**Background**

A consumer brand sells comfort pets to people who can't keep a live animal: older people who live alone, care homes and children. It wants a furry pet robot cat with the look of a long-haired ragdoll. The cat lies on its belly, stays where it is put, and answers touch and voice with movement and purring. A contract maker of electronic plush toys will build it.

**Goals**

- Turn the head at least 30° to each side and nod it at least 10° up and down.
- Close the eyes within 0.5 s.
- Wag the tail at least 20° to each side, with a full wag in 2 s or less.
- Feel strokes on the head and back, and hear a voice.
- Keep the head up with the power off.
- Survive a hand that forces the head, eyes or tail.
- Feel soft along the back and flanks, with the purr louder than the mechanism.
- Run for 1.5 hours on a charge.

**Constraints**

- At most 650 mm long with the tail, 240 mm wide and 250 mm high. At most 1.5 kg.
- Loads: 200 N on the back from someone leaning on it, a 30 N hug from the side at the crown, and the 90 N pull of EN 71-1 on the nose and the tail's root.
- Charging from any 5 V USB-C lead, whose plug has a grip of 12.35 x 6.5 mm. No port, switch or screw may show in use.
- Indoor use, with loose fibres always about.
- 30,000 a year, at an ex-works cost of about 40 euros.
- The maker moulds plastics and sews plush. It has no lathes or mills and can't weld plastics, and hand sewing is its slowest station.

The designer's answer:

## What hands do to a pet

The cat hardly works, but people lean on it, hug it and twist it. I take these cases:

- Hug: 30 N at the crown, 72 mm above the nod axis, gives 30 x 0.072 = 2.2 N m across the neck.
- Nose pull: 90 N, 13 mm above that axis, gives 1.2 N m. No small drive can resist this, so the head must give way and land on a stop.
- Nod: a head of about 0.25 kg, with its centre perhaps 40 mm from the axis, needs 0.25 x 9.81 x 0.04 = 0.10 N m. With drag from the coat I ask for 0.15.
- Turn, lids and tail mostly fight cloth and friction. I allow 0.2, 0.02 and 0.05 N m, to be confirmed on samples.

## Fitting four movements under the fur

A hard shell of 354 x 108 x 92 mm carries the loads, and padding and coat give the shape. The turn drive, main board, cell and tail drive stand in line along it. The head shell holds the nod and lid drives.

| Choice | Taken | Alternative | Why it loses |
|---|---|---|---|
| Drives | Brushed can motors, own moulded gears | Hobby servos | They bring no slip clutch, so a forced head loads their teeth |
| Turn drive | In the body | In the head | Its case is 82 x 94 mm in plan; the head is 92 mm wide and already holds two drives |
| Nod, lids, tail | Cranks | Gear sectors | A sector can overrun if control fails; a crank's throw sets the travel |
| Eyes | Fixed, with moving lids | Rolling eyeballs | They can't look asleep |

On top of the back, the turn drive's 35 mm would take the 220 mm high cat past its 250 mm limit.

## Torque at each axis

All four motors are size 130, on one 3.7 V cell. Each gives 1 mN m at 9,500 rpm. Current limits hold them to 1.2 mN m, and the lids' to 0.6. The efficiencies are assumed.

| Axis | Need, N m | Working | Gives, N m | A hand slips it at |
|---|---|---|---|---|
| Turn | 0.2 | 1.2 mN m x 500 x 0.60 | 0.36, capped by the clutch | 0.3 |
| Nod | 0.15 | 1.2 x 333 x 0.28 x 3.7 | 0.41, capped by the clutch | 0.34 |
| Lids | 0.02 | 0.6 x 100 x 0.37 x 1.6 | 0.035 | 0.056 |
| Tail | 0.05 | 1.2 x 100 x 0.37 x 1.33 | about 0.06 | 0.12 |

For nod, lids and tail, the last factor is the crank's leverage at its weakest point. The tail has the thinnest margin.

**Turn.** A 21:7 belt makes a quiet first stage. Three 40:12 stages and a 54:12 stage follow. The last has module 0.8, because coarse teeth tolerate the plays of post and pins. The gear drives the post through ramped dogs under a 15 N spring: 15 N x 11.8 mm x 1.67 (45° ramps, friction 0.25) = 0.3 N m. Moulded stops stand at 38°. A wiper on a coded board reports the position.

**Nod.** The worm's lead angle is atan(1.57 / 18.8) = 4.8°, so it should lock and hold the head up without power. A 6 mm throw on a 22.5 mm arm gives ±15.5°.

**Lids.** A 2 mm steel shaft through both eye centres carries them. Half a crank turn at 95 rpm takes 0.32 s. The window's radius is 8.33 mm and the lid's is 11.4 mm, so to close the eye the lid's edge must pass asin(8.33 / 11.4) = 47° below the gaze. An 85° lid that opens to 44° above the gaze would stop at 31° below and leave a crescent about 2.5 mm high. To keep that opening and still close, it would have to swing 93°, and its link would then run 0.8 mm into the lever's hub. So the lid spans 100° and hangs lower: its 75° swing takes the edge from 26° above the gaze to 49° below. The price is a drowsy look, as the open lid hides the top 3.8 mm of the 16.7 mm window.

**Tail.** A 10 mm throw, 23.3 mm from the pivot, swings a slotted rocker by ±25.4°. A zigzag spine bends if the tail is held.

## Few tools for the money

The 40 euro aim settles the gearmotors. Nod, lids and tail share one worm, worm wheel, output gear and output shaft, and lids and tail share a case too. The maker has no lathes, so every steel pin is bought. It can't weld, so the cases and shells close with 2.6 mm tapping screws.

| Pieces | Material | Process | What it asks of the shape |
|---|---|---|---|
| Shells, frames, gear cases, collar | ABS | Injection moulding | Walls of 1.6 to 2 mm, draft, cored bosses |
| Gears, shafts, cranks, post, yoke | Acetal | Injection moulding | Side cores for cross holes and grooves |
| Worms, lid link, tail spine, coat anchors | PA6 | Injection moulding | Nylon worms run on acetal wheels |
| Irises | Tinted acrylic | Injection moulding | Gate hidden behind the face |
| Paw pads; microphone boot | TPE; silicone | Injection moulding; pressing | Simple open shapes |
| Back and flank pads | Foam | Foamed in closed moulds | Inner face follows the shell |
| Thrust washer; cell pad | PET; foam | Die cutting | Flat |
| Wiper; clutch springs | Phosphor bronze; spring steel | Stamping; coiling | Bends of 0.6 mm inside radius; closed ends |
| Coat | Faux fur and plush | Stretched over a pad, sewn | Few panels, seams at natural breaks |

## Power, senses and leads that must not be swapped

A protected 2,200 mAh 18650 cell allows 2.2 / 1.5 = 1.47 A on average. Four motors in use take about 1.2 A. At their limits they take 3 x 0.74 + 0.47 = 2.7 A. Sound, purr and logic bring this to just over the 3 A that the fuse holds, but only briefly: the main board is to stop any motor that stays at its limit for 0.5 s.

Copper foils on the crown, cheeks, chin and back sense strokes. The microphone sits in a soft boot in the face. A coin motor in the chest purrs, and a 36 mm speaker lies under the back.

The tail drive and the charging board both have 4-way leads. Swapped, the tail motor would lie across the cell with no current limit, so the two plugs are of different series. The speaker and purr plugs also differ from the turn motor's.

Eight wires run down the hollow neck post to a slack loop. A small board in the head keeps the sensor leads short.

## Closing the coat, and getting back in

The gearmotors and neck drive are built and closed first. The neck drive and the tail's gearmotor go into the lower shell with the boards, then the back goes on. The head's mechanism is screwed to the post, followed by face and rear shell. After a test come pads, coat, ears and tail. Two jersey gussets close neck and tail root last, with folds that hold the slack for their travel.

The belly seam opens on hook-and-loop tape. Behind it lie the switch, the cell cover and a 14.6 mm wide well in which the USB-C plug lies flat.

## Check against the brief

- **Head and tail travel:** met, at ±35°, ±15° and ±25°.
- **Wag time:** met on paper, at 4 x 25 / 100 = 1 s for a full wag at the set 100°/s.
- **Eyes:** the motor's full speed gives 0.32 s, but the drive is set to 150°/s. That takes 75 / 150 = 0.5 s and leaves nothing for starting, so the setting must rise. Full closure is met on paper: the lid's edge comes down 11.4 x sin 49° = 8.6 mm, 0.3 mm past the window's edge, and its upper edge stays 51° above the gaze.
- **Touch and voice:** provided; sensitivity through the fur, and through the back's 10 mm pad, is to be tested.
- **Head up without power:** expected from the worm; to be tested with grease and wear.
- **Forcing by hand:** clutches protect the mid-travel. Near a crank's dead centres a hand has little leverage on its clutch. The nod's stop stands 1° past its dead centre, so the link and crank pin bear first; their load has to be worked out, then tested.
- **Softness and noise:** to be tested. The back pad is 10 mm thick.
- **Run time:** not shown. With the purr's 0.08 A and up to 0.25 A of logic, four motors in use take 1.53 A, above the 1.47 A allowed, even before sound. The motors' share of the time has to be set and the average current worked out, then tested.
- **Size:** met: under 600 mm long, about 206 wide and 220 high.
- **Mass:** met on paper. The estimate is 1.2 kg, and a sum of the pieces comes nearer 1.3 kg before wiring.
- **200 N on the back:** seven posts would carry it at 200 / (7 x 20.6 mm²) = 1.4 MPa. Bending of back and belly between them is to be tested.
- **30 N hug:** to be tested; I estimate 27 MPa in the head frame.
- **90 N on the nose:** to be tested, and the weakest spot. The eye frame bends 1 mm at about 27 N, close to its lasting limit. The rear shell then lands on the head frame, which takes the rest. If the eye frame stays bent, that 1 mm gap must shrink.
- **90 N on the tail's root:** 90 / (9.2 x 10) = 1 MPa of pressure on the pivot. The pivot tube's bending and the screws are to be tested.
- **USB-C, nothing showing:** the fit is met, as the well is at least 13.4 mm wide and 11.2 mm deep. Nothing shows in use, but the owner must open the belly seam to charge. The port board's CC resistors, without which C-to-C leads give no power, are still to be specified.
- **Fibres:** the gears run in cases, the belt and cranks outside them, all inside shells whose edges overlap; to be tested over time.
- **Cost:** not costed; pieces and sewing must be priced before tooling. Gussets, nape, ears and tail are sewn by hand on the cat, and the time for that isn't worked out yet. The shared gearmotor pieces, the single type of drive motor and the bought pins keep the cost down.

design.py (build123d, millimetres) builds the pieces and their assembly, and ends with product, the parts list, where each made piece names the folder of its shop programs. Its other words: bodies: what moves as one, the first standing still; joins: how the copies of a body hold; joints: a tree, each at 0 in the pose drawn; loops: pins that close a linkage; couples: gears, screws, belts and cables; followers: pushed along until they touch; cables: drawn only; order: each copy with the way it comes from, and how far; show: about six seconds of the product at work; along: threaded on before the wire is fixed; slings: cloth or cord fast to two bodies; in_place: wound, tied or threaded where it sits; carries: the load of its use; yearly: how many are made in a year; spec: the ratings, loads, sizes and flows of such a product; turn: leaves its place by turning; drives: what moves each axis. Part 1 of 4:

FILE: design.py
"""Lying ragdoll robot cat: head turn, head nod, eyelids and tail wag under a faux-fur coat."""

import functools
import math
import random
from bisect import bisect
from itertools import accumulate

from build123d import *


# ---- Axes. The cat faces -y; the origin is on the floor under the neck.
TURN_POSE, TURN_RANGE = -30, 35  # head turn about z: as it lies, and to each side of straight ahead
NOD_Z, NOD_RANGE = 121, 15  # nod axis, across the head
EYE_X, EYE_Y, EYE_Z = 20, -41, 155  # eye centres, on the lids' axis
LID_RANGE = 75
TAIL_Y, TAIL_Z = 298, 55  # the tail's pivot
TAIL_POSE, TAIL_RANGE = 15, 25

FUR = 1.5
# A mass of the figure is an ellipsoid drawn along a line: (from, to, radii, blend into what is there).
TRUNK = [
    ((0, 70, 56), (0, 165, 64), (82, 76, 72), 1),  # barrel
    ((0, 0, 52), (0, 0, 62), (70, 63, 46), 10),  # chest
    ((0, 0, 40), (0, 0, 112), (52, 52, 42), 10),  # neck
    ((0, 10, 22), (0, 264, 22), (58, 54, 34), 6),  # belly
    ((0, 228, 66), (0, 264, 66), (61, 50, 55), 10),  # rump
    ((0, 270, 54), (0, 296, 48), (48, 44, 44), 10),  # dock
    ((62, 8, 50), (63, 2, 16), (33, 44, 40), 14),  # shoulder
    ((46, 220, 48), (53, 212, 18), (41, 62, 46), 16),  # haunch
    ((79, 196, 10), (76, 138, 10), (17, 22, 18), 16),  # hind foot
    ((74, -6, 16), (35, -62, 26), (25, 25, 28), 7),  # forearm
    ((28, -76, 28), (28, -76, 16), (26, 26, 24), 4),  # forepaw
]
HEAD = [
    ((0, -5, 155), (0, 2, 155), (54, 47, 46), 1),  # skull
    ((-25, -10, 138), (25, -10, 138), (37, 40, 40), 10),  # cheeks
    ((0, 8, 122), (0, 8, 144), (59, 54, 38), 10),  # nape
    ((0, -2, 112), (0, -4, 84), (64, 63, 42), 8),  # ruff
    ((0, -42, 168), (0, -45, 148), (13, 9, 14), 8),  # brow
    ((-19, -32, 156), (19, -32, 156), (26, 19, 29), 4),  # round the eyes
    ((-30, -3, 180), (-47, -2, 168), (18, 27, 21), 10),  # roots of the ears
    ((30, -3, 180), (47, -2, 168), (18, 27, 21), 10),
]
MUZZLE = [
    ((0, -46, 146), (0, -61, 137), (10, 9, 8.5), 1),  # bridge
    ((-15, -46, 131), (-14, -54, 127), (16, 15, 13.5), 3),  # whisker pads
    ((15, -46, 131), (14, -54, 127), (16, 15, 13.5), 3),
    ((0, -46, 117), (0, -55, 116), (18, 11, 8.5), 2),  # chin
]
BRUSH = [  # the tail, from its pivot
    ((0, 79, -22), (0, 128, -21), (35, 38, 31), 1),
    ((0, 96, -12), (0, 130, 3), (27, 34, 37), 10),
    ((0, 14, 0), (0, 60, -4), (14, 14, 15), 14),
]
LONG_LOCK = (48, 7, 7.5, 11)  # a lock of fur: length, half width, height, distance to the next
HEAD_LOCK = (34, 5, 5, 7.5)
TAIL_LOCK = (44, 6.5, 11, 10)
COAT_TILT, COAT_NECK, COAT_WRIST, COAT_RUMP = 17, 106, -62, 326  # the openings of the body coat, in its tilted frame
HOOD_TILT, HOOD_HEM, HOOD_SEAM = 20, 101, 62  # the head coat's hem and the seam behind the ears, likewise
SLEEVE_MOUTH = 26
FILL_GAP, FORELEG, HIND_LEG = FUR / 2, (6, 150, -97, 34, -10, 52), (50, 150, 110, 240, -10, 40)  # the stuffed parts of the left half
FLANK_PAD, NECK_ROOM = (0, 150, 64, 297, -10, 150), (112, 84)  # the left flank's foam; the room round the neck: diameter, floor
CHEST_FILL = (0, 150, FORELEG[2], FLANK_PAD[2], -10, 150)
CHEEK_FILL, NAPE_FILL = (36, 100, -34, 0, 100, 174), (-100, 100, 0, 100, 100, 174)
TAIL_TUBE, TAIL_FILL_FROM = (27, 10, 115), 56  # outside, bore, length
JERSEY, GUSSET_UP, GUSSET_FOLD, GUSSET_KNEE = 0.6, 22, (28, 102), 42  # the neck's gusset: its seam above the hem, radius and height of its fold, radius of its knees
TAIL_PLEAT = 2  # the fold of the tail's gusset stays so far off the shell
FACE_Y = -49.5  # where the coat lies on the face shell
EYE_RIM, RIM_H = 19.6, 2  # the rim round each eye, on which the coat ends: outside diameter, height
EAR_AT, EAR_LEAN, EAR_YAW = (41, -8, 184), 28, 20
EAR_W, EAR_D, EAR_H = 52, 18, 39  # its base, and its height
EAR_TIP, EAR_FLARE, EAR_BOW, EAR_SCOOP = 5, 45, 105, 14  # tip radius, half angle there, radius of its sides, lean of its axis
NOSE_Y, NOSE_Z, NOSE_W, NOSE_H = -70, 134, 12, 10.5
NOSE_STEM, NOSE_FLATS, NOSE_GRIP, SNOUT_D, SNOUT_ROOT = 5.6, 4.8, 6, 9, 11  # its stem, and the pillar of the face shell that carries it
WHISKERS = [(131, 58, 1), (128, 66, 12), (125, 62, 24), (123, 50, 34)]  # height of the root, x of the tip, droop
PAD_T = 3
PADS = [(28, -78, -12), (72, 144, 0)]  # x, y and toe-in of the left fore and hind pads

# ---- Mouldings and screws. Everything from here on lies under the coat
WALL, CASE_WALL, DRAFT, PEG_DRAFT = 2, 1.6, 1, 0.6
BOSS, PILOT, CLEAR = 5.5, 2, 2.9  # for a 2.6 tapping screw
SMALL_BOSS, SMALL_PILOT, SMALL_CLEAR = 4.6, 1.7, 2.5  # for a 2.2 tapping screw
PIN, PIVOT = 2, 3  # steel gear pins and pivot pins
PLAY, TIGHT, END_PLAY = 0.2, 0.03, 0.15  # on the diameter of a running and of a pressed fit, and along a pin
GEAR_PLAY = 0.15  # of a gear on its pin: with 0.1 on the centres, the next tooth still meets before the last lets go
LEAD_IN = 0.4  # chamfer at the mouth of a bore

# ---- Bought units, from their data sheets
SPEAKER_D = 36  # outside diameter
SPEAKER_H = 5.5  # depth over all
SPEAKER_RIM = 2.4  # width of the gasket on the rim
SPEAKER_RIM_H = 0.7  # gasket thickness
SPEAKER_TRAY = 3  # basket depth, rim to floor
SPEAKER_FLOOR = 29  # diameter of the basket's floor
SPEAKER_CUP = 16  # magnet cup diameter
SPEAKER_VENT = 3  # vents in the floor
SWITCH_HX, SWITCH_HY = -5.4, 5.3  # the lever's hinge, from midway between the mounting holes
SWITCH_REACH, SWITCH_WIDE, SWITCH_LEAF = 10.8, 3.2, 0.3  # the lever's length, width and thickness
SWITCH_LIFT, SWITCH_TRAVEL = 12.5, 10.5  # its slope at rest, and how far it can be pressed, in degrees
SWITCH_L, SWITCH_H, SWITCH_T = 12.8, 6.5, 5.8  # the case
SWITCH_BELOW, SWITCH_PITCH, SWITCH_HOLE = 1.5, 6.5, 2  # mounting holes: above the foot, apart, across
SWITCH_PX, SWITCH_PD = -1.5, 1.6  # the plunger's place and diameter
SWITCH_TX = [-5.08, 0, 5.08]  # terminals along x
SWITCH_TERM_W, SWITCH_TERM_L, SWITCH_TERM_T = 1.2, 3.5, 0.5
ELECTRET_MIC_D = 6  # diameter of the can
ELECTRET_MIC_H = 2.7  # height of the can, without terminals and cloth (0.2)
ELECTRET_MIC_FELT = 4.4  # diameter of the dust cloth
ELECTRET_MIC_PORT = 0.8  # sound hole under the cloth
ELECTRET_MIC_PITCH = 2.2  # between the terminals
ELECTRET_MIC_PAD = 1.3  # solder pad
ELECTRET_MIC_PAD_T = 0.2  # how far the solder stands out behind
ELECTRET_MIC_PIN_D = 0.4  # pin diameter (a capsule without pins: within the solder)
ELECTRET_MIC_PIN_L = 0.2  # how far the pins stand out behind (without pins: the solder's height)

# ---- Body shells
SHELL_BOTTOM, SHELL_SPLIT, SHELL_TOP = 4, 46, 96
FLOOR = SHELL_BOTTOM + WALL
CHEST_Y, CHEST_R, RUMP_Y, RUMP_R, BELLY_ROUND, BACK_ROUND = 10, 54, 262, 48, 16, 30
SHELL_SCREWS, SHELL_SCREW_Z, WELL = [(s * x, y) for x, y in ((34, 78), (33, 160), (31, 224)) for s in (1, -1)], 70, 5.8
BAY_Y, BAY_W, BAY_L, CELL_D, CELL_L, CELL_Z = 183.5, 19, 77, 18.6, 68, 17.5  # takes a protected 18650 cell, with room for its plug
CELL_SOCKET = (8, 4.6, 14)  # 3-way, 2.0 pitch, with the plug in it
CELL_Y = BAY_Y + (BAY_L - CELL_L) / 2
HATCH_W, HATCH_L, HATCH_T, CELL_PAD = 28, 99, 1.8, (14, 56, 3.5)
HATCH_SCREWS = [(0, BAY_Y + s * (BAY_L / 2 + 6)) for s in (1, -1)]
BOARD_T, BOARD_CORNER = 1.6, 2
MAIN_AT, MAIN_SIZE, MAIN_HOLES = (0, 112, 28), (74, 52), [(x, y) for x in (-33, 33) for y in (-22, 22)]
PORT_AT, PORT_SIZE, PORT_HOLES = (0, 108, 13), (46, 28), [(-19, 0), (19, 0)]
MAIN_PLUGS = {
    "head": (-17.5, -21), "code": (-1.5, -21), "turn": (8, -21), "purr": (17, -21), "speaker": (25.5, -21),
    "port": (-22, 22), "cell": (-9, 21.5), "tail": (12, 22), "back": (24, 22),
}
PLUG_PITCH = {"XH": 2.5, "PH": 2, "ZH": 1.5, "SH": 1}  # JST series
# Leads with as many ways take different series, where a swap would do harm.
MAIN_SERIES = {**dict.fromkeys(MAIN_PLUGS, "PH"), "cell": "XH", "tail": "ZH", "speaker": "ZH", "purr": "SH"}
PORT_USB, PORT_SWITCH, PORT_LAMP, PORT_PLUG = (8, -10.5), (-8, -8.5), (-10, 8), (6, 9)  # all on the board's lower side
PLUG_WELL, USB_NOTCH = (14.6, 46, 15.2), (9.8, 9.4)  # a USB-C plug's 12.35 x 6.5 grip lies flat in the belly: width, length, roof; the socket's notch: width, sill
SPEAKER_Y, SPEAKER_OPEN, SPEAKER_Z = 62, SPEAKER_D - 2 * SPEAKER_RIM, 93
PURR_AT, PURR_D, PURR_T = (22, 34), 10, 3
ANCHORS, ANCHOR_T, ANCHOR_SLOT = [(s * 24, y) for y in (20, 195) for s in (1, -1)], 2, 8
BACK_FOIL, BACK_PAD, PAD_FOAM = (30, 108, 228), (100, 240), 10  # width, from, to; from, to; thickness
FOIL, FOIL_HOLE, CELL_LEAD_Y = 0.1, (0, BACK_FOIL[1] + 8), BAY_Y - BAY_L / 2 + 4
CLOSURE, CLOSURE_Y = (20, 62, 2), (100, BAY_Y, 265)  # hook-and-loop tapes: the belly seam opens along them
SKID_X, SKID_W = 19.5, 2.4  # two ribs on which the shell stands
TAIL_WINDOW, TAIL_RIB_TOP = (28, 58, 45), 41  # width, top, sill
HARNESS_GUIDE = (-5.4, 1.4, 20, 30, 16)  # from, to in x and in y; top

# ---- Gears
MODULE, PRESSURE, BACKLASH, SHIFT = 0.5, 20, 0.12, 0.3
PINION, SPUR, WORM_WHEEL = 12, 40, 30
NECK_MODULE, NECK_TEETH = 0.8, 54  # the last stage of the turn: with all its plays and 0.1 on the centres, the contact ratio stays above 1
FACE, PINION_L = 3, 7.3
STAGE = MODULE * (PINION + SPUR) / 2
WORM_D, WORM_FROM, WORM_TO, WORM_START, WORM_TURNS = 6, 2.2, 15.8, 3.5, 7  # pitch diameter; along the motor's shaft
LEAD = math.pi * MODULE
MOTOR_D, MOTOR_FLATS, MOTOR_L, MOTOR_CAP, MOTOR_SHAFT, MOTOR_BOSS = 20.1, 15.1, 25, 5, 9, 6.1  # size 130


def polar(r, degrees, at=(0, 0)):
    return at[0] + r * math.cos(math.radians(degrees)), at[1] + r * math.sin(math.radians(degrees))


def heading(a, b):
    return math.degrees(math.atan2(b[1] - a[1], b[0] - a[0]))


# ---- Worm gearmotors: the motor lies along x in the split, its face at the origin, and the output points to +z
CASE_IN, COLUMN = 7.6, 5.4
CASE_OUT = CASE_IN + CASE_WALL
CASE_CORNERS = [(-24, -9), (16.2, -9), (16.2, 32), (-24, 32)]
CASE_MOUNTS, CASE_SCREWS = [CASE_CORNERS[1], CASE_CORNERS[3]], [CASE_CORNERS[2], (-24, 13.4)]
CASE_DOWELS, DOWEL, GEAR_PIN_FOOT, GEAR_PIN_L = [(16.2, 21), (-24, 23)], (1.9, 2.5), -10, 18  # dowel: diameter, length
NEST_D, NEST_H = 8.4, 1.4  # a quarter ring at each mounting hole centres the case on its posts
WHEEL_AT = (8.6, (WORM_D + MODULE * WORM_WHEEL) / 2)
SECOND_AT = polar(STAGE, 115, WHEEL_AT)  # the output of the 100:1 gearmotor, and the spur gear of the 333:1
THIRD_AT = polar(STAGE, 180, SECOND_AT)  # the output of the 333:1 gearmotor
WHEEL_PINION_L, SECOND_Z, OUTPUT_Z = 4.5, -4.8, 2.5
SHAFT_D, SHAFT_FLATS, SPINDLE_D, JOURNAL_D = 6, 4.4, 4.6, 3.8
# A spring presses the output gear against ramps under the shaft's flange. A hand that forces the crank makes it click round.
SLIP_DOGS, SLIP_FLANGE, SLIP_POCKET = (12, 5.6, 7.8, 0.7), (16.4, 1.2), (7.6, 1.6)  # number, from and to radius, height; diameter and thickness; diameter and depth
SLIP_SPRING_D, SLIP_COILS = 6.8, 2.5
OUTPUT_SPRING, LID_SPRING = (0.6, 8.8), (0.5, 7.9)  # wire, free length: 9 N for nod and tail, which slip at 0.09 N m; 3.3 N for the lids, 0.035 N m
CLIP_GROOVE, CLIP_D, CLIP_T, CLIP_Z = 3.2, 7, 0.6, -1.3  # DIN 6799
CRANK_Z, CRANK_T, THROW, LINK_T, LINK_W, LINK_EYE = 9.5, 3, 6, 2.5, 4, 6
CAM_R, CAM_RISE, LOBE_R, LOBE_LEAD = 9, 3.2, 6.5, 54  # LOBE_LEAD: degrees ahead of the crank pin, so that one switch clicks with the head level, and the other is down with the eyes open
LOBE_X = CAM_R + CAM_RISE - LOBE_R
CAM_FROM_SWITCH = (4.1, 18.05)  # the base circle stays 1.2 clear of the lever, and the lobe takes it down to within 0.1 of its end
SWITCH_TURN = {2: 0, 3: 90}  # where the home switch lies round the output, by the number of stages
TAIL_THROW, TAIL_CRANK, TAIL_CASE_Z = 10, 23.3, 23  # the crank stands TAIL_CRANK ahead of the pivot
ROCKER_Z, ROCKER_T, ROCKER_HUB, SPINE_SCREWS = 48, 3, (44, 54), [(0, 17.5), (0, 23.5)]
STUD_D, STUD_WALL, STUD_SCREW_Z = 9, 1.6, 52  # the tail's pivot is a tube, screwed to a boss of the upper shell
SPINE_FROM, SPINE_PITCH, SPINE_BENDS, SPINE_SWAY, SPINE_T, SPINE_H, SPINE_TAB = 29, 7, 15, 5, 1.8, 10, 3

# ---- Neck drive
TRAY_Z, COVER_Z = 20, 47.6
TRAY_FLOOR, COVER_TOP = TRAY_Z + CASE_WALL, COVER_Z + CASE_WALL
TRAY_CORNERS = [(-22, -22), (22, -22), (38, 28), (38, 66), (-38, 66), (-38, 14)]
TRAY_MOUNTS, TRAY_SCREWS = TRAY_CORNERS[0::2], [TRAY_CORNERS[k] for k in (0, 1, 3, 4)]
TRAY_DOWELS = [TRAY_CORNERS[2], TRAY_CORNERS[5]]
NECK_PINS = list(accumulate((135, 100, 90), lambda at, way: polar(STAGE, way, at), initial=polar(NECK_MODULE * (NECK_TEETH + PINION) / 2, 128)))
NECK_LEVELS = [33.3 + k * (FACE + 0.5) for k in range(3)]  # the top of each wheel
BELT_D, GROOVE, PULLEY_D, MOTOR_PULLEY_D, BELT_SPAN, PULLEY_T = 1.5, 1.66, 21, 7, 57, 3
BELT_Z, NECK_MOTOR_AT = COVER_TOP + 2, polar(BELT_SPAN, 0, NECK_PINS[3])  # the belt runs in the open, above the cover
PULLEY_TEETH, PULLEY_SHANK = (NECK_LEVELS[2] - FACE - 0.5, NECK_LEVELS[2] + 1.5), 7.4  # from, to; diameter
KEEPER_L, KEEPER_Z, CRADLE_TOP = 15, BELT_Z + PULLEY_T / 2 + END_PLAY, 36
NECK_PIN_L, CROSS_PIN_L = 30, 24
NECK_PIN_FEET = [COVER_Z - NECK_PIN_L] * 3 + [KEEPER_Z + WALL - NECK_PIN_L]
THRUST_T = 0.5  # the post stands on this washer
POST_D, POST_FOOT, POST_TOP, POST_FLANGE = 20, 18, 110, (28, TRAY_FLOOR + THRUST_T, 24)  # flange: diameter, from, to
NECK_DOGS = (6, POST_D / 2, 13.6, 1.2)  # number, from and to radius, height
KEY_W, KEY_DEPTH, KEY_TURN = 4.2, 0.8, 135  # one keyway clocks the clutch ring and the yoke, and its end is the ring's stop
NECK_GEAR_WEB, NECK_GEAR_T = 2.6, 4.4  # it lifts by the dogs' height when the clutch slips, and then still clears the next wheel
SPRING_D, SPRING_WIRE, SPRING_COILS, SPRING_FREE = 25.4, 1.4, 3, 42  # presses with 15 N: the dogs ride over at 0.3 N m
RING_Z, RING_TOP, RING_PIN_Z, SLEEVE_D, SLEEVE_TOP = 52, 60, 55.5, 24, 91.4
SPRING_Z = POST_FLANGE[2] + NECK_GEAR_WEB
TRACKS, CODE_AT, CODE_SIZE, CODE_HOLES = (21, 25), (0, 28), (40, 28), [(-15.5, 7), (15.5, 7)]
CODE_PLUG, CODE_EDGES = (0, 9.5), (4, 14, 24, TURN_RANGE - 1)  # degrees to each side at which the wiper passes to the next field
WIPER_T, WIPER_R, WIPER_BASE, WIPER_LEG, WIPER_TIP, WIPER_DIP, WIPER_W, WIPER_FINGER = 0.2, 0.6, 9, 10, 1.5, 22, 8, 1.6
COLLAR_D, COLLAR_TOP, COLLAR_FLANGE, COLLAR_SCREWS = 24.4, 101.4, 38, [polar(15.5, way) for way in (0, 120, 240)]
YOKE_Z, YOKE_TOP, YOKE_SCREW_Z, YOKE_EARS, YOKE_ARM, YOKE_L = 102, 112, 106.5, (9, 12), (3.9, 6.7), 28
POST_RIB = (5.2, 4)  # two ribs in the post's top take the yoke's screws: width, distance from the axis
LUG_W, STOP_PAST, STOP_ARC, STOP_TOP = 4, 3, 55, 103.8  # the stops stand STOP_PAST degrees beyond the turn
NOD_PIVOT, NOD_STOP = 5, NOD_RANGE + 1.5
WIRE_Y = -2.6  # where the harness runs in the post

# ---- Head. Rows of its shells: how far ahead of the split, half width, bottom, top
FACE_FRONT, REAR_BACK = 49.5, -43
FACE_ROWS = [(0, 46, 108, 194), (22, 44.5, 110, 190.5), (39, 40.7, 114.5, 182), (FACE_FRONT, 33.5, 123, 171)]
REAR_ROWS = [(0, 46, 108, 194), (-20, 42.5, 111.5, 190.5), (-34, 35, 117.5, 183.5), (REAR_BACK, 24, 129, 173)]
FACE_ROOM = [(0, 44, 110, 192), (21.5, 42.4, 112.1, 188.5), (38, 38.6, 116.4, 180.3), (FACE_FRONT - WALL, 32.6, 123.8, 170.7)]
REAR_ROOM = [(0, 43.3, 110.7, 191.3), (-19.5, 40.2, 113.8, 188.2), (-32.7, 33.3, 119.2, 181.8), (REAR_BACK + WALL, 23.8, 129.2, 172.8)]
HEAD_FULL, NECK_OPENING = 2.5, 47
HEAD_SCREWS = [(s * x, z, seat) for x, z, seat in ((13, 183.5, 4), (26, 123.5, 14)) for s in (1, -1)]  # x, z, how far ahead of the split
FRAME_T, FRAME_FRONT, FRAME_BOSSES, HUB_D = 2, 27.4, (139.5, 169), 9.4
# The frame's rear end floats in a socket of the rear shell. A pull on the face bends the eye frame by 1 mm, at 27 N; then the socket's floor takes the rest.
TONGUE = (8, 143, 159, 40)  # width, bottom, top, end
FRAME_OUTLINE = [
    (-FRAME_FRONT, 133), (-3, NOD_Z - 3), (3, NOD_Z - 3), (25, 130), (33, TONGUE[1]), (TONGUE[3], TONGUE[1]), (TONGUE[3], TONGUE[2]), (33, TONGUE[2]),
    (25, 178), (-22, 178), (-FRAME_FRONT, 172),
]
# Ribs lead a side load from the shells' fixings straight to the hub: from, to, and height on the nod drive's and on the lid drive's side
FRAME_RIBS = [
    ((0, NOD_Z), (-26.4, 135), 6.8, 6.8),
    ((0, NOD_Z), (-14, 142.2), 6.8, 5.7),
    ((-14, 142.2), (-26.4, 161), 6.8, 0),
    ((-26.4, 134), (-26.4, 142), 6.8, 6.8),
    ((-26.4, 141), (-26.4, 171), 6.8, 0),
    ((0, NOD_Z), (0, 137), 6.8, 6.8),
    ((0, 136), (0, 150), 6.8, 0),
    ((0, NOD_Z), (33, TONGUE[1] + 1), 0, 5.7),
    ((-14, 142.2), (0, 149), 6.8, 0),
    ((32, TONGUE[1]), (32, TONGUE[2]), 5.7, 5.7),
]
DRIVE_X, DRIVE_Z, NOD_DRIVE_Y, LID_DRIVE_Y = 16.4, 142, -2, 5
LINK_X = DRIVE_X - CRANK_Z - CRANK_T - 0.2 - LINK_T
NOD_CRANK = (NOD_DRIVE_Y - THIRD_AT[0], DRIVE_Z + THIRD_AT[1])  # y, z
LID_CRANK = (LID_DRIVE_Y + SECOND_AT[0], DRIVE_Z + SECOND_AT[1])
EYE_R, PUPIL_W, PUPIL_H, PEDESTAL_D, PEDESTAL_H, PEDESTAL_FLOOR = 10, 9, 12, 12, 4.4, 1.4
LID_IN, LID_OUT, LID_ARC, LID_OPEN, LID_GAP = 10.3, 11.4, 100, 26, 0.5  # LID_OPEN: its edge above the gaze (closed, both edges must lie more than 47 degrees from it); LID_GAP: to the face shell
LID_SHAFT = 2 * (EYE_X + LID_OUT + 2.6)  # one steel shaft carries both lids, in the eye frame's cheeks and in the eyes' pedestals
LID_KEY = (5.4, 4.4)  # the stud that drives a lid: diameter, across its flats
EYE_FRAME_TABS = [(-6, 6, 170, 195), (30, 50, 149, 161), (-50, -30, 149, 161), (11, 18, 105, 120), (-18, -11, 105, 120)]  # from, to in x and in z
EYE_FRAME_T, WIRE_SLOT, FACE_SCREWS = 1.8, (11.5, 141), [(s * 32, 141) for s in (1, -1)]
EYE_FRAME_OUTLINE = [(20, 118), (23.5, 131), (37, 135.5), (37, 161), (25, 166), (6, 173)]  # its left half
HEAD_BOARD_AT, HEAD_BOARD_SIZE, HEAD_BOARD_HOLES = (0, 128.5, 32.7), (44, 19), [(-18.5, 2), (18.5, 2)]  # x, z, how far ahead
HEAD_PLUGS = {"harness": (0, -5.8), "microphone": (-12, -5.8), "electrodes": (12, -5.8), "lid": (-11, 6), "nod": (11, 6)}  # JST SH, 1.0 pitch, 1 A
MIC_AT, BOOT_D, BOOT_LIP, BOOT_H = (-16, 137), 8, 1, ELECTRET_MIC_H + 0.8
CHEEK_FOIL, CROWN_FOIL, CHIN_FOIL = (136, 162, 4, 32), (-14, 14, 4, 30), (-12, 12, 26, 43)  # from, to across; from, to ahead


def four_bar(pivot, crank, swing):
    """A crank and rocker whose dead centres lie swing to each side: the rocker's length, its middle direction, and the link's length."""
    arm = THROW / math.sin(math.radians(swing))
    chord = arm * math.cos(math.radians(swing))
    span = math.dist(pivot, crank)
    return arm, heading(pivot, crank) - math.degrees(math.acos(chord / span)), math.sqrt(span**2 - chord**2)


def crank_angle(crank, pin, link, side):
    span = math.dist(crank, pin)
    return heading(crank, pin) + side * math.degrees(math.acos((THROW**2 + span**2 - link**2) / (2 * THROW * span)))


NOD_ARM, NOD_MIDDLE, NOD_LINK = four_bar((0, NOD_Z), NOD_CRANK, NOD_RANGE + 0.5)
LID_ARM, LID_MIDDLE, LID_LINK = four_bar((EYE_Y, EYE_Z), LID_CRANK, LID_RANGE / 2 + 1.5)
LEVER_ANGLE = LID_MIDDLE - LID_RANGE / 2
NOD_PIN, LID_PIN = polar(NOD_ARM, NOD_MIDDLE, (0, NOD_Z)), polar(LID_ARM, LEVER_ANGLE, (EYE_Y, EYE_Z))
NOD_ANGLE, LID_ANGLE = crank_angle(NOD_CRANK, NOD_PIN, NOD_LINK, -1), crank_angle(LID_CRANK, LID_PIN, LID_LINK, 1)
LID_MIDWAY = 180 - LID_OPEN - LID_ARC / 2
TAIL_ANGLE = TAIL_POSE - 90 + math.degrees(math.asin(TAIL_CRANK / TAIL_THROW * math.sin(math.radians(TAIL_POSE))))


# ======== Features that many pieces share
CUT, KEEP = Mode.SUBTRACT, Mode.INTERSECT


def block(x0, x1, y0, y1, z0, z1):
    return Solid.make_box(x1 - x0, y1 - y0, z1 - z0, Plane((x0, y0, z0)))


def rod(d, z0, z1, at=(0, 0)):
    return Solid.make_cylinder(d / 2, abs(z1 - z0), Plane((*at, min(z0, z1))))


def bore(d, start, way, length):
    return Solid.make_cylinder(d / 2, length, Plane(start, z_dir=way))


def peg(d, root, tip, at=(0, 0), draft=PEG_DRAFT):
    """A drafted boss or cored hole, d across at its tip."""
    grown = d / 2 + abs(tip - root) * math.tan(math.radians(draft))
    return Solid.make_cone(grown, d / 2, abs(tip - root), Plane((*at, root), z_dir=(0, 0, tip - root)))


def cored(d, mouth, end, at=(0, 0)):
    """A drafted screw hole, d across half way down."""
    return peg(d - abs(end - mouth) * math.tan(math.radians(PEG_DRAFT)), mouth, end, at)


def mouth(d, z, into, at=(0, 0), size=LEAD_IN):
    """The lead-in chamfer of a bore that opens at z and runs up (into = 1) or down (-1) from there."""
    return Solid.make_cone(d / 2 + size, d / 2 - 0.1, size + 0.1, Plane((*at, z), z_dir=(0, 0, into)))


def eased_bore(d, z0, z1, at=(0, 0)):
    """A bore from z0 up to z1 with a lead-in at each end."""
    return [rod(d, z0, z1, at), mouth(d, z0, 1, at), mouth(d, z1, -1, at)]


def side_hole(d, face, end, at, plane=Plane.YZ):
    """A hole along x, or along the normal of another plane, from its lead-in in the face to its end, with its side core's way out."""
    out = math.copysign(1, face - end)
    return plane * rod(d, face, end, at).fuse(mouth(d, face, -out, at), rod(d + 2 * LEAD_IN, face, face + 40 * out, at))


def slab(outline, root, tip, draft=DRAFT):
    """A drafted extrusion of a face in the plane z = 0, which has its full size at the root."""
    face = outline if outline.normal_at().Z > 0 else -outline
    solid = Solid.extrude_taper(face, (0, 0, abs(tip - root)), draft) if draft else Solid.extrude(face, (0, 0, abs(tip - root)))
    return Pos(0, 0, root) * (solid if tip > root else solid.mirror(Plane.XY))


def polygon(points, grow=0):
    wire = Wire.make_polygon([(*p, 0) for p in points])
    return Face(wire.offset_2d(grow) if grow else wire)


def oblong(x0, x1, y0, y1, r=0):
    return polygon([(x0 + r, y0 + r), (x1 - r, y0 + r), (x1 - r, y1 - r), (x0 + r, y1 - r)], r)


def two_circles(a, ra, b, rb):
    """The outline that a band takes round two circles."""
    way, open_by = heading(a, b), math.degrees(math.acos((ra - rb) / math.dist(a, b)))
    ends = [[polar(r, way + turn, at) for turn in turns] for at, r, turns in ((b, rb, (-open_by, 0, open_by)), (a, ra, (open_by, 180, -open_by)))]
    return Face(Wire([Edge.make_three_point_arc(*ends[0]), Edge.make_line(ends[0][2], ends[1][0]), Edge.make_three_point_arc(*ends[1]), Edge.make_line(ends[1][2], ends[0][0])]))


def flatted(d, flats, z0, z1):
    """A shaft with two flats, which face +y and -y."""
    return rod(d, z0, z1).cut(block(-d, d, flats / 2, d, z0, z1), block(-d, d, -d, -flats / 2, z0, z1))


def moved(points, at):
    return [(x + at[0], y + at[1]) for x, y in points]


def teeth(count, shift, z0, z1, module=MODULE):
    """Involute teeth; one points along +x."""
    pitch, angle = module * count / 2, math.radians(PRESSURE)
    base, root, tip = pitch * math.cos(angle), pitch - module * (1.25 - shift), pitch + module * (1 + shift)
    involute = lambda a: math.tan(a) - a
    half = lambda r: math.degrees((math.pi / 2 + 2 * shift * math.tan(angle) - BACKLASH / 2 / module) / count + involute(angle) - involute(math.acos(min(base / r, 1))))
    radii, edges = (root, (max(root, base) + tip) / 2, tip), []
    for k in range(count):
        rise, fall, ahead = ([polar(r, 360 * n / count + side * half(r)) for r in radii] for n, side in ((k, -1), (k, 1), (k + 1, -1)))
        edges += [Edge.make_three_point_arc(*rise), Edge.make_line(rise[2], fall[2]), Edge.make_three_point_arc(*fall[::-1]), Edge.make_line(fall[0], ahead[0])]
    return slab(Face(Wire(edges)), z0, z1, 0)


def dogs(count, inner, outer, high, more=0):
    """A clutch's ramps, at 45 degrees, which stand on z = 0; more widens them into their pockets."""
    ramp_face = Face(Wire.make_polygon([(inner - 3 * more, y, z) for y, z in ((-high - 0.2 - more, 0), (high + 0.2 + more, 0), (0.2, high + more), (-0.2, high + more))]))
    return [Rot(0, 0, 360 * k / count) * Solid.extrude(ramp_face, (outer - inner + 6 * more, 0, 0)) for k in range(count)]


def meshed(at, count, angle, mate_at, mate_count):
    """How far a gear must be turned to mesh with one that stands at the given angle."""
    way = heading(at, mate_at)
    return way + 180 - (180 - (way - angle) * count) / mate_count


# ======== Sculpting: a figure is a distance field, zero on its skin; a coat is lofted through rings laid on it.
BAND, ARC = 4, 20  # a lofted patch: so many rings long, and so many steps round


def blend(a, b, k):
    h = max(k - abs(a - b), 0) / k
    return min(a, b) - h * h * k / 4


def ramp(v, low, high):
    t = min(max((v - low) / (high - low), 0), 1)
    return t * t * (3 - 2 * t)


def along(p, d, k):
    return p[0] + d[0] * k, p[1] + d[1] * k, p[2] + d[2] * k


def dot(a, b):
    return a[0] * b[0] + a[1] * b[1] + a[2] * b[2]


def cross(a, b):
    return a[1] * b[2] - a[2] * b[1], a[2] * b[0] - a[0] * b[2], a[0] * b[1] - a[1] * b[0]


def unit(a):
    return along((0, 0, 0), a, 1 / (math.hypot(*a) or 1))


def figure(masses):
    def field(p):
        total = 1e3
        for (ax, ay, az), (bx, by, bz), (rx, ry, rz), k in masses:
            x, y, z, u, v, w = (p[0] - ax) / rx, (p[1] - ay) / ry, (p[2] - az) / rz, (bx - ax) / rx, (by - ay) / ry, (bz - az) / rz
            t = min(max((x * u + y * v + z * w) / (u * u + v * v + w * w), 0), 1)
            x, y, z = x - u * t, y - v * t, z - w * t
            r = math.hypot(x, y, z) + 1e-9
            total = blend(total, r * (r - 1) / (math.hypot(x / rx, y / ry, z / rz) + 1e-12), k)
        return total

    return field


def spread(points, count):
    """So many points at even steps along a run of points."""
    run = [0, *accumulate(math.dist(a, b) for a, b in zip(points, points[1:]))]
    spots = [(min(bisect(run, s := run[-1] * k / (count - 1)), len(run) - 1) - 1, s) for k in range(count)]
    return [along(points[i], along(points[i + 1], points[i], -1), (s - run[i]) / (run[i + 1] - run[i])) for i, s in spots]


def ring_normals(rings):
    last, n = len(rings) - 1, len(rings[0])
    inner = [[unit(cross(along(rings[i + 1][j], rings[i - 1][j], -1), along(rings[i][(j + 1) % n], rings[i][j - 1], -1))) for j in range(n)] for i in range(1, last)]
    ends = [unit(tuple(map(sum, zip(*ring)))) for ring in (inner[0], inner[-1])]
    return [[ends[0]] * n, *inner, [ends[1]] * n]


def eased(rings, passes):
    """Takes the kinks out of the rings."""
    mean = lambda a, b, c: tuple((u + 4 * v + w) / 6 for u, v, w in zip(a, b, c))
    for _ in range(passes):
        rings = [[mean(ring[j - 1], ring[j], ring[(j + 1) % len(ring)]) for j in range(len(ring))] for ring in rings]
        rings = [rings[0], *([mean(*three) for three in zip(*rings[i - 1 : i + 2])] for i in range(1, len(rings) - 1)), rings[-1]]
    return rings


def lay_rings(field, front, back, aim, seam, count, around):
    """Rings on a figure's skin, from the pole that aim points at, round the spine front to back, to the rear pole."""

    def cast(origin, way):
        r = 0
        while (d := field(along(origin, way, r))) < -0.02:
            r += max(-d, 0.3)
        return along(origin, way, r - d)

    def settle(p):
        d = field(p)
        slope = [(field(along(p, e, 0.1)) - d) / 0.1 for e in ((1, 0, 0), (0, 1, 0), (0, 0, 1))]
        return along(p, slope, -d / max(dot(slope, slope), 0.3))

    rays = [(front, 1.2 + 88.8 * (k / 40) ** 1.4, 1 - ramp(k, 18, 40)) for k in range(41)]
    rays += [(along(front, along(back, front, -1), k / 24), 90, 0) for k in range(1, 24)] + [(back, 90 + 88 * k / 20, 0) for k in range(21)]
    rings = []
    for origin, cone, share in rays:
        axis = unit(along((0, share - 1, 0), unit(aim), share))
        e1 = unit(along(seam, axis, -dot(seam, axis)))
        e2, c, s = cross(axis, e1), math.cos(math.radians(cone)), math.sin(math.radians(cone))
        turns = [2 * math.pi * j / 72 for j in range(72)]
        rings.append([cast(origin, along(along(along((0, 0, 0), axis, c), e1, s * math.cos(t)), e2, s * math.sin(t))) for t in turns])
    rings = [spread([*ring, ring[0]], around + 1)[:-1] for ring in rings]
    rings = [[settle(settle(p)) for p in ring] for ring in zip(*(spread(line, count) for line in zip(*rings)))]
    return eased([[settle(p) for p in spread([*ring, ring[0]], around + 1)[:-1]] for ring in rings], 1)


def comb(rings, lock, flow, pile):
    """Raises locks of fur from the rings: each swells from its root along the flow and ends in a tip. pile gives their share of the full height."""
    length, half, height, pitch = lock
    normals, cell = ring_normals(rings), lambda p: tuple(int(v // length) for v in p)
    spots = [(i, j) for i in range(len(rings)) for j in range(len(rings[0]))]
    near = lambda table, p: [e for a in (-1, 0, 1) for b in (-1, 0, 1) for c in (-1, 0, 1) for e in table.get(along(cell(p), (a, b, c), 1), ())]
    dice, roots, field, lift = random.Random(7), {}, {}, {}
    for i, j in spots:
        field.setdefault(cell(rings[i][j]), []).append((i, j))
    for i, j in dice.sample(spots, len(spots) // 3):
        tip, n = rings[i][j], normals[i][j]
        way = unit(along(flow(tip), n, -dot(flow(tip), n)))
        if pile(tip) < 0.02 or any(math.dist(along(q, way, -0.5 * dot(along(q, tip, -1), way)), tip) < pitch for q in near(roots, tip)):
            continue
        roots.setdefault(cell(tip), []).append(tip)
        way = unit(along(way, cross(n, way), dice.uniform(-0.25, 0.25)))
        side, high = cross(n, way), height * dice.uniform(0.55, 1.1)
        for a, b in near(field, tip):
            d = along(rings[a][b], tip, -1)
            s, w = dot(d, way) / length, dot(d, side) / half
            if -1 < s < 0.32 and abs(w) < 2.2 and dot(normals[a][b], n) > 0.3:
                swell = ramp(s, -1.1, 0.1) * (1 - ramp(s, -0.03, 0.32)) * math.exp(-((w / (0.6 - 0.45 * s)) ** 2))
                lift[a, b] = lift.get((a, b), 0) + (high * swell) ** 3
    combed = [list(ring) for ring in rings]
    for (i, j), cube in lift.items():
        p, n = rings[i][j], normals[i][j]
        lie = along(flow(p), n, -dot(flow(p), n))
        combed[i][j] = along(p, along(n, lie, 0.5), cube ** (1 / 3) * pile(p) * ramp(min(i, len(rings) - 1 - i), 1, 7))
    return eased(combed, 1)


def flatten(rings, seat, half_x, half_y, fade):
    """A flat seat on the skin, in the plane of the location seat, for what is sewn or bonded there."""
    plane = Plane(seat)
    o, ex, ey, n = (tuple(v) for v in (plane.origin, plane.x_dir, plane.y_dir, plane.z_dir))

    def moved(p):
        d = along(p, o, -1)
        x, y, high = dot(d, ex), dot(d, ey), dot(d, n) + FUR / 2
        out = math.hypot(x, y) * (1 - 1 / (math.hypot(x / half_x, y / half_y) + 1e-9))
        return along(p, n, -high * (1 - ramp(out, 0, fade)) * (1 - ramp(-high, 14, 24)))

    return [[moved(p) for p in ring] for ring in rings]


def softened(rings):
    """Opens out each fold that is tighter than the cloth can follow."""
    rings, last, n = [list(ring) for ring in rings], len(rings) - 1, len(rings[0])
    beside = lambda i, j: [(i + 1, j), (i - 1, j), (i, (j + 1) % n), (i, (j - 1) % n)]

    def up(i, j):
        a, b, c, d = (rings[u][v] for u, v in beside(i, j))
        return unit(cross(along(a, b, -1), along(c, d, -1)))

    def tight(i, j):
        corner = [(i, j), (i + 1, j), (i, (j + 1) % n)]
        ups = [up(*spot) for spot in corner]
        sheets = [[along(rings[u][v], way, k * FUR) for (u, v), way in zip(corner, ups)] for k in (0, -0.6, 0.6)]
        own, *faces = (cross(along(b, a, -1), along(c, a, -1)) for a, b, c in sheets)
        return min(dot(own, face) for face in faces) < 0.35 * dot(own, own) or min(dot(ups[0], way) for way in ups) < 0.6

    spots = {(i, j) for i in range(2, last - 1) for j in range(n)}
    for _ in range(60):
        spots = {(u, v) for spot in spots if tight(*spot) for u, v in (spot, *beside(*spot)) if 1 < u < last - 1}
        for i, j in sorted(spots):
            rings[i][j] = tuple((4 * own + sum(others)) / 8 for own, *others in zip(rings[i][j], *(rings[u][v] for u, v in beside(i, j))))
    return rings


def skin_faces(rings, offset):
    """The skin that lies offset outside the rings, lofted in patches; and the wires at its two poles, which are small flats."""
    normals, count, around = ring_normals(rings), len(rings), len(rings[0])
    rings = [[along(p, n, offset) for p, n in zip(*pair)] for pair in zip(rings, normals)]
    for i in (0, -1):
        rings[i] = [along(p, normals[i][0], -dot(along(p, rings[i][0], -1), normals[i][0])) for p in rings[i]]

    def wire(ring):  # it leaves its seam a little slower than it arrives, so that a loft keeps its arcs as they are
        way = lambda j: Vector(along(ring[(j + 1) % around], ring[j - 1], -1)) / 2
        arcs = [[Vector(ring[(j + k) % around]) for k in range(ARC + 1)] for j in range(0, around, ARC)]
        return Wire([Edge.make_spline(arc, [way(ARC * k) * (1 if k else 0.9), way(ARC * (k + 1) % around)], parameters=list(range(ARC + 1)), scale=False) for k, arc in enumerate(arcs)])

    wires = [wire(ring) for ring in rings]
    return [face for i in range(0, count - 1, BAND) for face in Shell.make_loft(wires[i : i + BAND + 1]).faces()], [wires[0], wires[-1]]


def stuffed(rings, offset):
    faces, poles = skin_faces(rings, offset)
    return Solid(Shell([*faces, *map(Face, poles)]))


def hollow(rings):
    """A sheet of fur round the rings, open at the pole that is always trimmed away."""
    (outer, outer_poles), (inner, inner_poles) = skin_faces(rings, FUR / 2), skin_faces(rings, -FUR / 2)
    rim = Shell.make_loft([outer_poles[1], inner_poles[1]], ruled=True)
    return Solid(Shell([*outer, *inner, *rim.faces(), Face(outer_poles[0]), Face(inner_poles[0])]))


def reverse(rings):
    return [ring[::-1] for ring in rings[::-1]]


def turned(rings, tilt):
    """The rings in a frame that is tilted about x."""
    c, s = math.cos(math.radians(tilt)), math.sin(math.radians(tilt))
    return [[(x, y * c + z * s, z * c - y * s) for x, y, z in ring] for ring in rings]


def on_floor(rings):
    """The belly lies flat on the floor, and the soles on their pads."""

    def floor(x, y):
        return FUR / 2 + PAD_T * max(1 - ramp(math.hypot(x - px, y - py), 22, 36) for px, py, _ in PADS)

    return [[(x, y, -blend(-z, -floor(x, y), 4)) for x, y, z in ring] for ring in rings]


@functools.cache
def trunk_rings(count=113, around=120):
    """The left half of the body with its legs, a little past the spine."""
    mass = figure(TRUNK)
    crease = lambda p: math.hypot(math.hypot(p[0], p[1]) - 72, p[2] - 122 - 0.17 * p[1]) - 19  # where the ruff lies on the shoulders
    field = lambda p: -blend(blend(blend(-mass(p), crease(p), 6), p[0] + 12, 12), p[2] + 3, 10)
    return lay_rings(field, (30, -8, 32), (22, 270, 50), (-0.05, -1, -0.08), (-1, 0, 0), count, around)


@functools.cache
def body_fur():
    def pile(p):
        leg = (1 - ramp(p[2], 46, 60)) * (1 - ramp(p[1], -22, 15))
        under_head = (1 - ramp(math.hypot(p[0], p[1]), 68, 84)) * ramp(p[2] - 0.3 * p[1], 80, 98)
        return (1 - 0.7 * leg) * (1 - under_head) * ramp(p[0], -8, -2) * ramp(p[2], 1, 12) * (1 - ramp(p[1], 305, 328))

    flow = lambda p: unit((0.15, 0.9 * ramp(p[1], 0, 110) * (0.35 + 0.65 * ramp(p[2], 30, 100)) - 0.9 * (1 - ramp(p[2], 46, 60)) * (1 - ramp(p[1], -30, 10)), -0.8))
    return turned(softened(on_floor(comb(trunk_rings(), LONG_LOCK, flow, pile))), COAT_TILT)


@functools.cache
def body_pelt():
    return hollow(body_fur())


BODY_PANEL = (0, 150, COAT_WRIST, COAT_RUMP, -150, COAT_NECK)
PAW_PANEL = (0, 150, -150, COAT_WRIST, -150, COAT_NECK)


@functools.cache
def make_body_coat_left():
    with BuildPart() as coat:
        add(body_pelt())
        add(block(*BODY_PANEL), mode=Mode.INTERSECT)
    return coat.part


@functools.cache
def make_forepaw_left():
    with BuildPart() as paw:
        add(body_pelt())
        add(block(*PAW_PANEL), mode=Mode.INTERSECT)
    return paw.part


def make_body_coat_right():
    return mirror(make_body_coat_left(), Plane.YZ)


def make_forepaw_right():
    return mirror(make_forepaw_left(), Plane.YZ)


def ear_place(side):
    return Pos(side * EAR_AT[0], *EAR_AT[1:]) * Rot(0, side * EAR_LEAN, 0) * Rot(0, 0, side * EAR_YAW)


def face_seats(rings):
    face = lambda x, z: Pos(x, FACE_Y - FUR, z) * Rot(90, 0, 0)
    rings = flatten(rings, face(0, 129), 32, 24, 16)
    for side in (-1, 1):
        rings = flatten(rings, face(side * EYE_X, EYE_Z), 11, 11, 8)
        rings = flatten(rings, ear_place(side) * Pos(0, 4, 0), EAR_W / 2 + 1, EAR_D - 2, 12)
    return rings


@functools.cache
def head_rings(count=65, around=160):
    mass = figure(HEAD)
    return lay_rings(lambda p: -blend(-mass(p), p[2] - 0.36 * p[1] - HOOD_HEM + 8, 10), (0, -14, 134), (0, 6, 134), (0, -1, 0), (0, 0, -1), count, around)


@functools.cache
def head_fur():
    pile = lambda p: (0.2 + 0.8 * ramp(math.hypot(p[0] / 1.15, p[2] - 146) + max(p[1] + 30, 0), 24, 50)) * (1 - 0.4 * ramp(p[2], 150, 190))
    flow = lambda p: unit(along(unit(along(p, (0, NOSE_Y, NOSE_Z), -1)), (0, 0, -1), 0.9 * (1 - ramp(p[2], 115, 165))))
    return turned(softened(face_seats(comb(head_rings(), HEAD_LOCK, flow, pile))), HOOD_TILT)


@functools.cache
def head_pelt():
    return hollow(reverse(head_fur()))


FACE_PANEL = (-100, 100, -100, HOOD_SEAM, HOOD_HEM, 250)
NAPE_PANEL = (-100, 100, HOOD_SEAM, 200, HOOD_HEM, 250)
FACE_HOLES = [(-EYE_X, EYE_Z, EYE_RIM + 0.4), (EYE_X, EYE_Z, EYE_RIM + 0.4), (0, NOSE_Z, SNOUT_ROOT + 1)]  # x, z, diameter


def make_face_coat():
    with BuildPart() as coat:
        add(head_pelt())
        add(block(*FACE_PANEL), mode=Mode.INTERSECT)
        for x, z, d in FACE_HOLES:
            with Locations(Rot(-HOOD_TILT, 0, 0) * Pos(x, FACE_Y, z) * Rot(90, 0, 0)):
                Cylinder(d / 2, 16, mode=Mode.SUBTRACT)
    return coat.part


def make_nape_coat():
    with BuildPart() as coat:
        add(head_pelt())
        add(block(*NAPE_PANEL), mode=Mode.INTERSECT)
    return coat.part


@functools.cache
def muzzle_fur():
    rings = lay_rings(figure(MUZZLE), (0, -51, 130), (0, -47, 130), (0, -19, 4), (0, 0, -1), 33, 80)
    return softened(flatten(rings, Pos(0, NOSE_Y, NOSE_Z) * Rot(90, 0, 0), 4, 4, 5))


MUZZLE_PANEL = (-50, 50, -100, FACE_Y - FUR, 50, 200)


def make_muzzle():
    with BuildPart() as muzzle:
        add(hollow(muzzle_fur()))
        add(block(*MUZZLE_PANEL), mode=Mode.INTERSECT)
        with Locations(Pos(0, NOSE_Y, NOSE_Z) * Rot(90, 0, 0)):
            Cylinder(NOSE_STEM / 2 + 0.1, 8, mode=Mode.SUBTRACT)
    return muzzle.part


@functools.cache
def tail_rings(count=57, around=100):
    return lay_rings(figure(BRUSH), (0, 20, 0), (0, 140, -8), (0, -1, 0), (0, 0, -1), count, around)


@functools.cache
def tail_fur():
    pile = lambda p: ramp(p[1], 38, 76) * ramp(p[2], -54, -26)
    return softened(comb(tail_rings(), TAIL_LOCK, lambda p: unit((p[0] / 150, 1, p[2] / 150)), pile))


def sleeve_panel(side):
    return (*sorted((0, side * 100)), SLEEVE_MOUTH, 300, -100, 100)


@functools.cache
def tail_pelt():
    return hollow(reverse(tail_fur()))


def sleeve_half(side):
    with BuildPart() as sleeve:
        add(tail_pelt())
        add(block(*sleeve_panel(side)), mode=Mode.INTERSECT)
    return sleeve.part


def make_tail_sleeve_left():
    return sleeve_half(1)


def make_tail_sleeve_right():
    return sleeve_half(-1)


def ear_form(inset):
    """The scoop of an ear, inset from its back: a leaning ogive with a round tip. It stands on z = 0 and opens toward -y."""
    hub = polar(EAR_TIP - EAR_BOW, EAR_FLARE)
    top, shoulder, foot = (0, EAR_TIP - inset), polar(EAR_TIP - inset, EAR_FLARE), polar(EAR_BOW - inset, 12, hub)
    with BuildPart() as form:
        with BuildSketch(Plane.XZ):
            with BuildLine():
                RadiusArc(top, shoulder, EAR_TIP - inset)
                RadiusArc(shoulder, foot, EAR_BOW - inset)
                Polyline(foot, (0, foot[1]), top)
            make_face()
        revolve(axis=Axis.Z)
    return Pos(0, 0, EAR_H - EAR_TIP) * Rot(-EAR_SCOOP, 0, 0) * Rot(0, 0, -90) * form.part


EAR_PANEL, LINING_PANEL = (-50, 50, 0, 50, 0, 60), (-50, 50, -2, 50, 0, 60)


def make_ear_back():
    with BuildPart() as ear:
        add(ear_form(0))
        add(ear_form(FUR), mode=Mode.SUBTRACT)
        add(block(*EAR_PANEL), mode=Mode.INTERSECT)
    return ear.part


def make_ear_lining():
    with BuildPart() as lining:
        add(ear_form(FUR))
        add(ear_form(2 * FUR), mode=Mode.SUBTRACT)
        add(block(*LINING_PANEL), mode=Mode.INTERSECT)
    return lining.part


def plain(rings):
    """What fill takes up under a coat: its form without the locks."""
    return stuffed([ring[::2] for ring in softened(rings)[::2]], -FILL_GAP)


@functools.cache
def trunk_form():
    return plain(on_floor(trunk_rings()))


def shell_room():
    """The body's shells, and the way to them from the belly."""
    return [shell_form(1, 0), slab(shell_outline(0), SHELL_SPLIT, -20, 0)]


@functools.cache
def body_fill(box, *rooms):
    """Padding of the left half, outside the shells."""
    with BuildPart() as fill:
        add(trunk_form())
        add(block(*box), mode=KEEP)
        for room in (*shell_room(), *rooms):
            add(room, mode=CUT)
    return fill.part


def make_foreleg_fill_left():
    return body_fill(FORELEG)

def make_foreleg_fill_right():
    return mirror(body_fill(FORELEG), Plane.YZ)


def make_hind_leg_fill_left():
    return body_fill(HIND_LEG)


def make_hind_leg_fill_right():
    return mirror(body_fill(HIND_LEG), Plane.YZ)


@functools.cache
def make_chest_fill_left():
    return body_fill(CHEST_FILL, block(-1, *FORELEG[1:]), rod(NECK_ROOM[0], NECK_ROOM[1], 160))


def make_chest_fill_right():
    return mirror(make_chest_fill_left(), Plane.YZ)


@functools.cache
def make_flank_pad_left():
    """Soft open-cell foam, which gives the trunk its shape and keeps the shells from being felt. Its own z points to the cat's left."""
    with BuildPart() as pad:
        add(Plane.YZ.to_local_coords(body_fill(FLANK_PAD, block(-1, *HIND_LEG[1:]), back_pad_form())))
    return pad.part


def make_flank_pad_right():
    return mirror(make_flank_pad_left(), Plane.XY)


@functools.cache
def head_fill(box):
    """Fibre fill between the head's shells and its coat, above the gusset."""
    with BuildPart() as fill:
        add(plain(face_seats(head_rings())))
        add(block(*box), mode=KEEP)
        add(Rot(HOOD_TILT, 0, 0) * block(-150, 150, -150, 200, HOOD_HEM + GUSSET_UP + 1, 300), mode=KEEP)
        add(Plane.XZ * head_form([(ahead, half + FOIL, bottom - FOIL, top + FOIL) for ahead, half, bottom, top in (FACE_ROWS if box[2] < 0 else REAR_ROWS)]), mode=CUT)
    return fill.part


def make_cheek_fill_left():
    return head_fill(CHEEK_FILL)


def make_cheek_fill_right():
    return mirror(head_fill(CHEEK_FILL), Plane.YZ)


def make_nape_fill():
    return head_fill(NAPE_FILL)


def make_muzzle_fill():
    with BuildPart() as fill:
        add(stuffed(muzzle_fur(), -FILL_GAP))
        add(block(*MUZZLE_PANEL), mode=KEEP)
        add(bore(SNOUT_ROOT, (0, 0, NOSE_Z), (0, -1, 0), 100), mode=CUT)
    return fill.part


def make_tail_fill():
    with BuildPart() as fill:
        add(plain(tail_rings(around=120)))
        add(block(-100, 100, TAIL_FILL_FROM, 300, -100, 100), mode=KEEP)
        add(bore(TAIL_TUBE[0], (0, SPINE_FROM - 1, TUBE_Z - TAIL_Z), (0, 1, 0), TAIL_TUBE[2]), mode=CUT)
    return fill.part


def seam_line(rings, axis, level):
    """The points at which the inside of a coat passes a plane, in which it is cut or sewn."""
    inner = [[along(p, n, -FUR / 2) for p, n in zip(*pair)] for pair in zip(rings, ring_normals(rings))]
    steps = [pair for line in (*inner, *zip(*inner)) for pair in zip(line, line[1:])]
    return [Vector(along(a, along(b, a, -1), (level - a[axis]) / (b[axis] - a[axis]))) for a, b in steps if (a[axis] - level) * (b[axis] - level) < 0]


def body_opening(axis, level):
    half = [Vector(p.X, *polar(math.hypot(p.Y, p.Z), heading((0, 0), (p.Y, p.Z)) + COAT_TILT)) for p in seam_line(body_fur(), axis, level) if p.X > 0]
    return half + [Vector(-p.X, p.Y, p.Z) for p in half]


def gusset(plane, first, second, fold, count=36):
    """A band of jersey from one seam to the other, round the normal of the plane. fold gives the radius and height of its creases between them."""

    def at(seam, angle):
        spots = sorted(((heading((0, 0), (p.X, p.Y)) - angle) % 360, math.hypot(p.X, p.Y), p.Z) for p in seam)
        (ahead, *a), (behind, *b) = spots[0], spots[-1]
        return tuple(u + (v - u) * ahead / (ahead + 360 - behind) for u, v in zip(a, b))

    seams, sections = [[plane.to_local_coords(p) for p in seam] for seam in (first, second)], []
    for angle in range(0, 360, 360 // count):
        start, end = (at(seam, angle) for seam in seams)
        line = [start, *fold(start, end, angle), end]
        ways = [Vector(*b).sub(Vector(*a)).normalized() for a, b in zip(line, line[1:])]
        normals = [heading((0, 0), tuple(a + b)) + 90 for a, b in zip([ways[0], *ways], [*ways, ways[-1]])]
        outline = [polar(side * JERSEY / 2, normal, p) for side in (1, -1) for p, normal in list(zip(line, normals))[::side]]
        sections.append([plane.from_local_coords((*polar(r, angle), z)) for r, z in outline])
    hoops = [Wire([Edge.make_spline(list(hoop), periodic=True, parameters=list(range(count + 1)))]) for hoop in zip(*sections)]
    with BuildPart() as sleeve:
        add(Solid(Shell([face for pair in zip(hoops, hoops[1:] + hoops[:1]) for face in Shell.make_loft(list(pair), ruled=True).faces()])))
    return sleeve.part


def make_neck_gusset():
    """Closes the neck under the ruff. Its fold holds 50 mm of cloth or more; turn and nod together take up 42."""
    (radius, low), hood = GUSSET_FOLD, Plane(Rot(0, 0, TURN_POSE) * Rot(HOOD_TILT, 0, 0))
    head = [hood.from_local_coords(p) for p in seam_line(turned(softened(face_seats(head_rings())), HOOD_TILT), 2, HOOD_HEM + GUSSET_UP)]
    knee = lambda edge, z: (GUSSET_KNEE, z + 0.3 * (edge[1] - z))
    fold = lambda start, end, angle: [knee(start, low - 2), (radius, low - 2), (radius, low + 2), knee(end, low + 2)]
    return gusset(Plane.XY, body_opening(2, COAT_NECK), head, fold)


def make_tail_gusset():
    """Closes the rump round the tail's root. Its fold holds 40 mm of cloth at each side; the wag takes up 34."""
    tail = Plane(Pos(0, TAIL_Y, TAIL_Z) * Rot(0, 0, TAIL_POSE))
    root, middle = [tail.from_local_coords(p) for p in seam_line(tail_fur(), 1, SLEEVE_MOUTH)], tail.from_local_coords((0, SLEEVE_MOUTH / 2, 0))
    crease = lambda r, angle: (r, RUMP_Y - middle.Y + math.sqrt((RUMP_R + TAIL_PLEAT) ** 2 - (middle.X + polar(r, angle)[0]) ** 2))
    fold = lambda start, end, angle: [crease(start[0] + share * (end[0] - start[0]), angle) for share in (0.35, 0.65)]
    return gusset(Plane(middle, x_dir=(1, 0, 0), z_dir=(0, 1, 0)), body_opening(1, COAT_RUMP), root, fold)


TUBE_Z = ROCKER_Z + ROCKER_T + SPINE_H / 2


def make_tail_padding():
    with BuildPart() as tube:
        add(rod(TAIL_TUBE[0], 0, TAIL_TUBE[2]))
        add(rod(TAIL_TUBE[1], 0, TAIL_TUBE[2]), mode=CUT)
    return tube.part


# ======== Body
def shell_outline(inset):
    return two_circles((0, CHEST_Y), CHEST_R - inset, (0, RUMP_Y), RUMP_R - inset)


@functools.cache
def shell_form(side, inset, past=0):
    """The back (side 1) or the belly (side -1), inset from its outside; past carries it on beyond the split."""
    far, radius = (SHELL_TOP, BACK_ROUND) if side > 0 else (SHELL_BOTTOM, BELLY_ROUND)
    form = slab(shell_outline(inset - past * math.tan(math.radians(DRAFT))), SHELL_SPLIT - side * past, far - side * inset)
    return form.fillet(radius - inset, form.faces().sort_by(Axis.Z)[-1 if side > 0 else 0].edges())


def tail_window(root, tip):
    return slab(oblong(-TAIL_WINDOW[0] / 2, TAIL_WINDOW[0] / 2, TAIL_Y + 5.5, TAIL_Y + 20), root, tip, 3)


TAIL_CASE_AT = (-SECOND_AT[0], TAIL_Y - TAIL_CRANK - SECOND_AT[1])
BAY_TOP = CELL_Z + CELL_D / 2 + 0.1
SOCKET_TOP = BAY_TOP + WALL + 1
WELL_X, WELL_END = PORT_AT[0] + PORT_USB[0], PORT_AT[1] - PORT_SIZE[1] / 2
STUD_AT, STUD_TOP = (0, TAIL_Y), ROCKER_HUB[1] + END_PLAY


def plug_well(more=0):
    half, length, roof = PLUG_WELL[0] / 2 + more, *PLUG_WELL[1:]
    return slab(oblong(WELL_X - half, WELL_X + half, WELL_END - length - more, WELL_END + more, 1 + more), SHELL_BOTTOM, roof + more, 3)


def socket_notch():
    """The end of the plug's well is cut down for the port board and for its socket."""
    top = PLUG_WELL[2] + WALL + 1
    return [slab(oblong(WELL_X - half, WELL_X + half, WELL_END - 0.9, WELL_END + 4), top, sill, 3) for half, sill in ((PLUG_WELL[0], PORT_AT[2] - 0.2), (USB_NOTCH[0] / 2 + 0.3, USB_NOTCH[1]))]
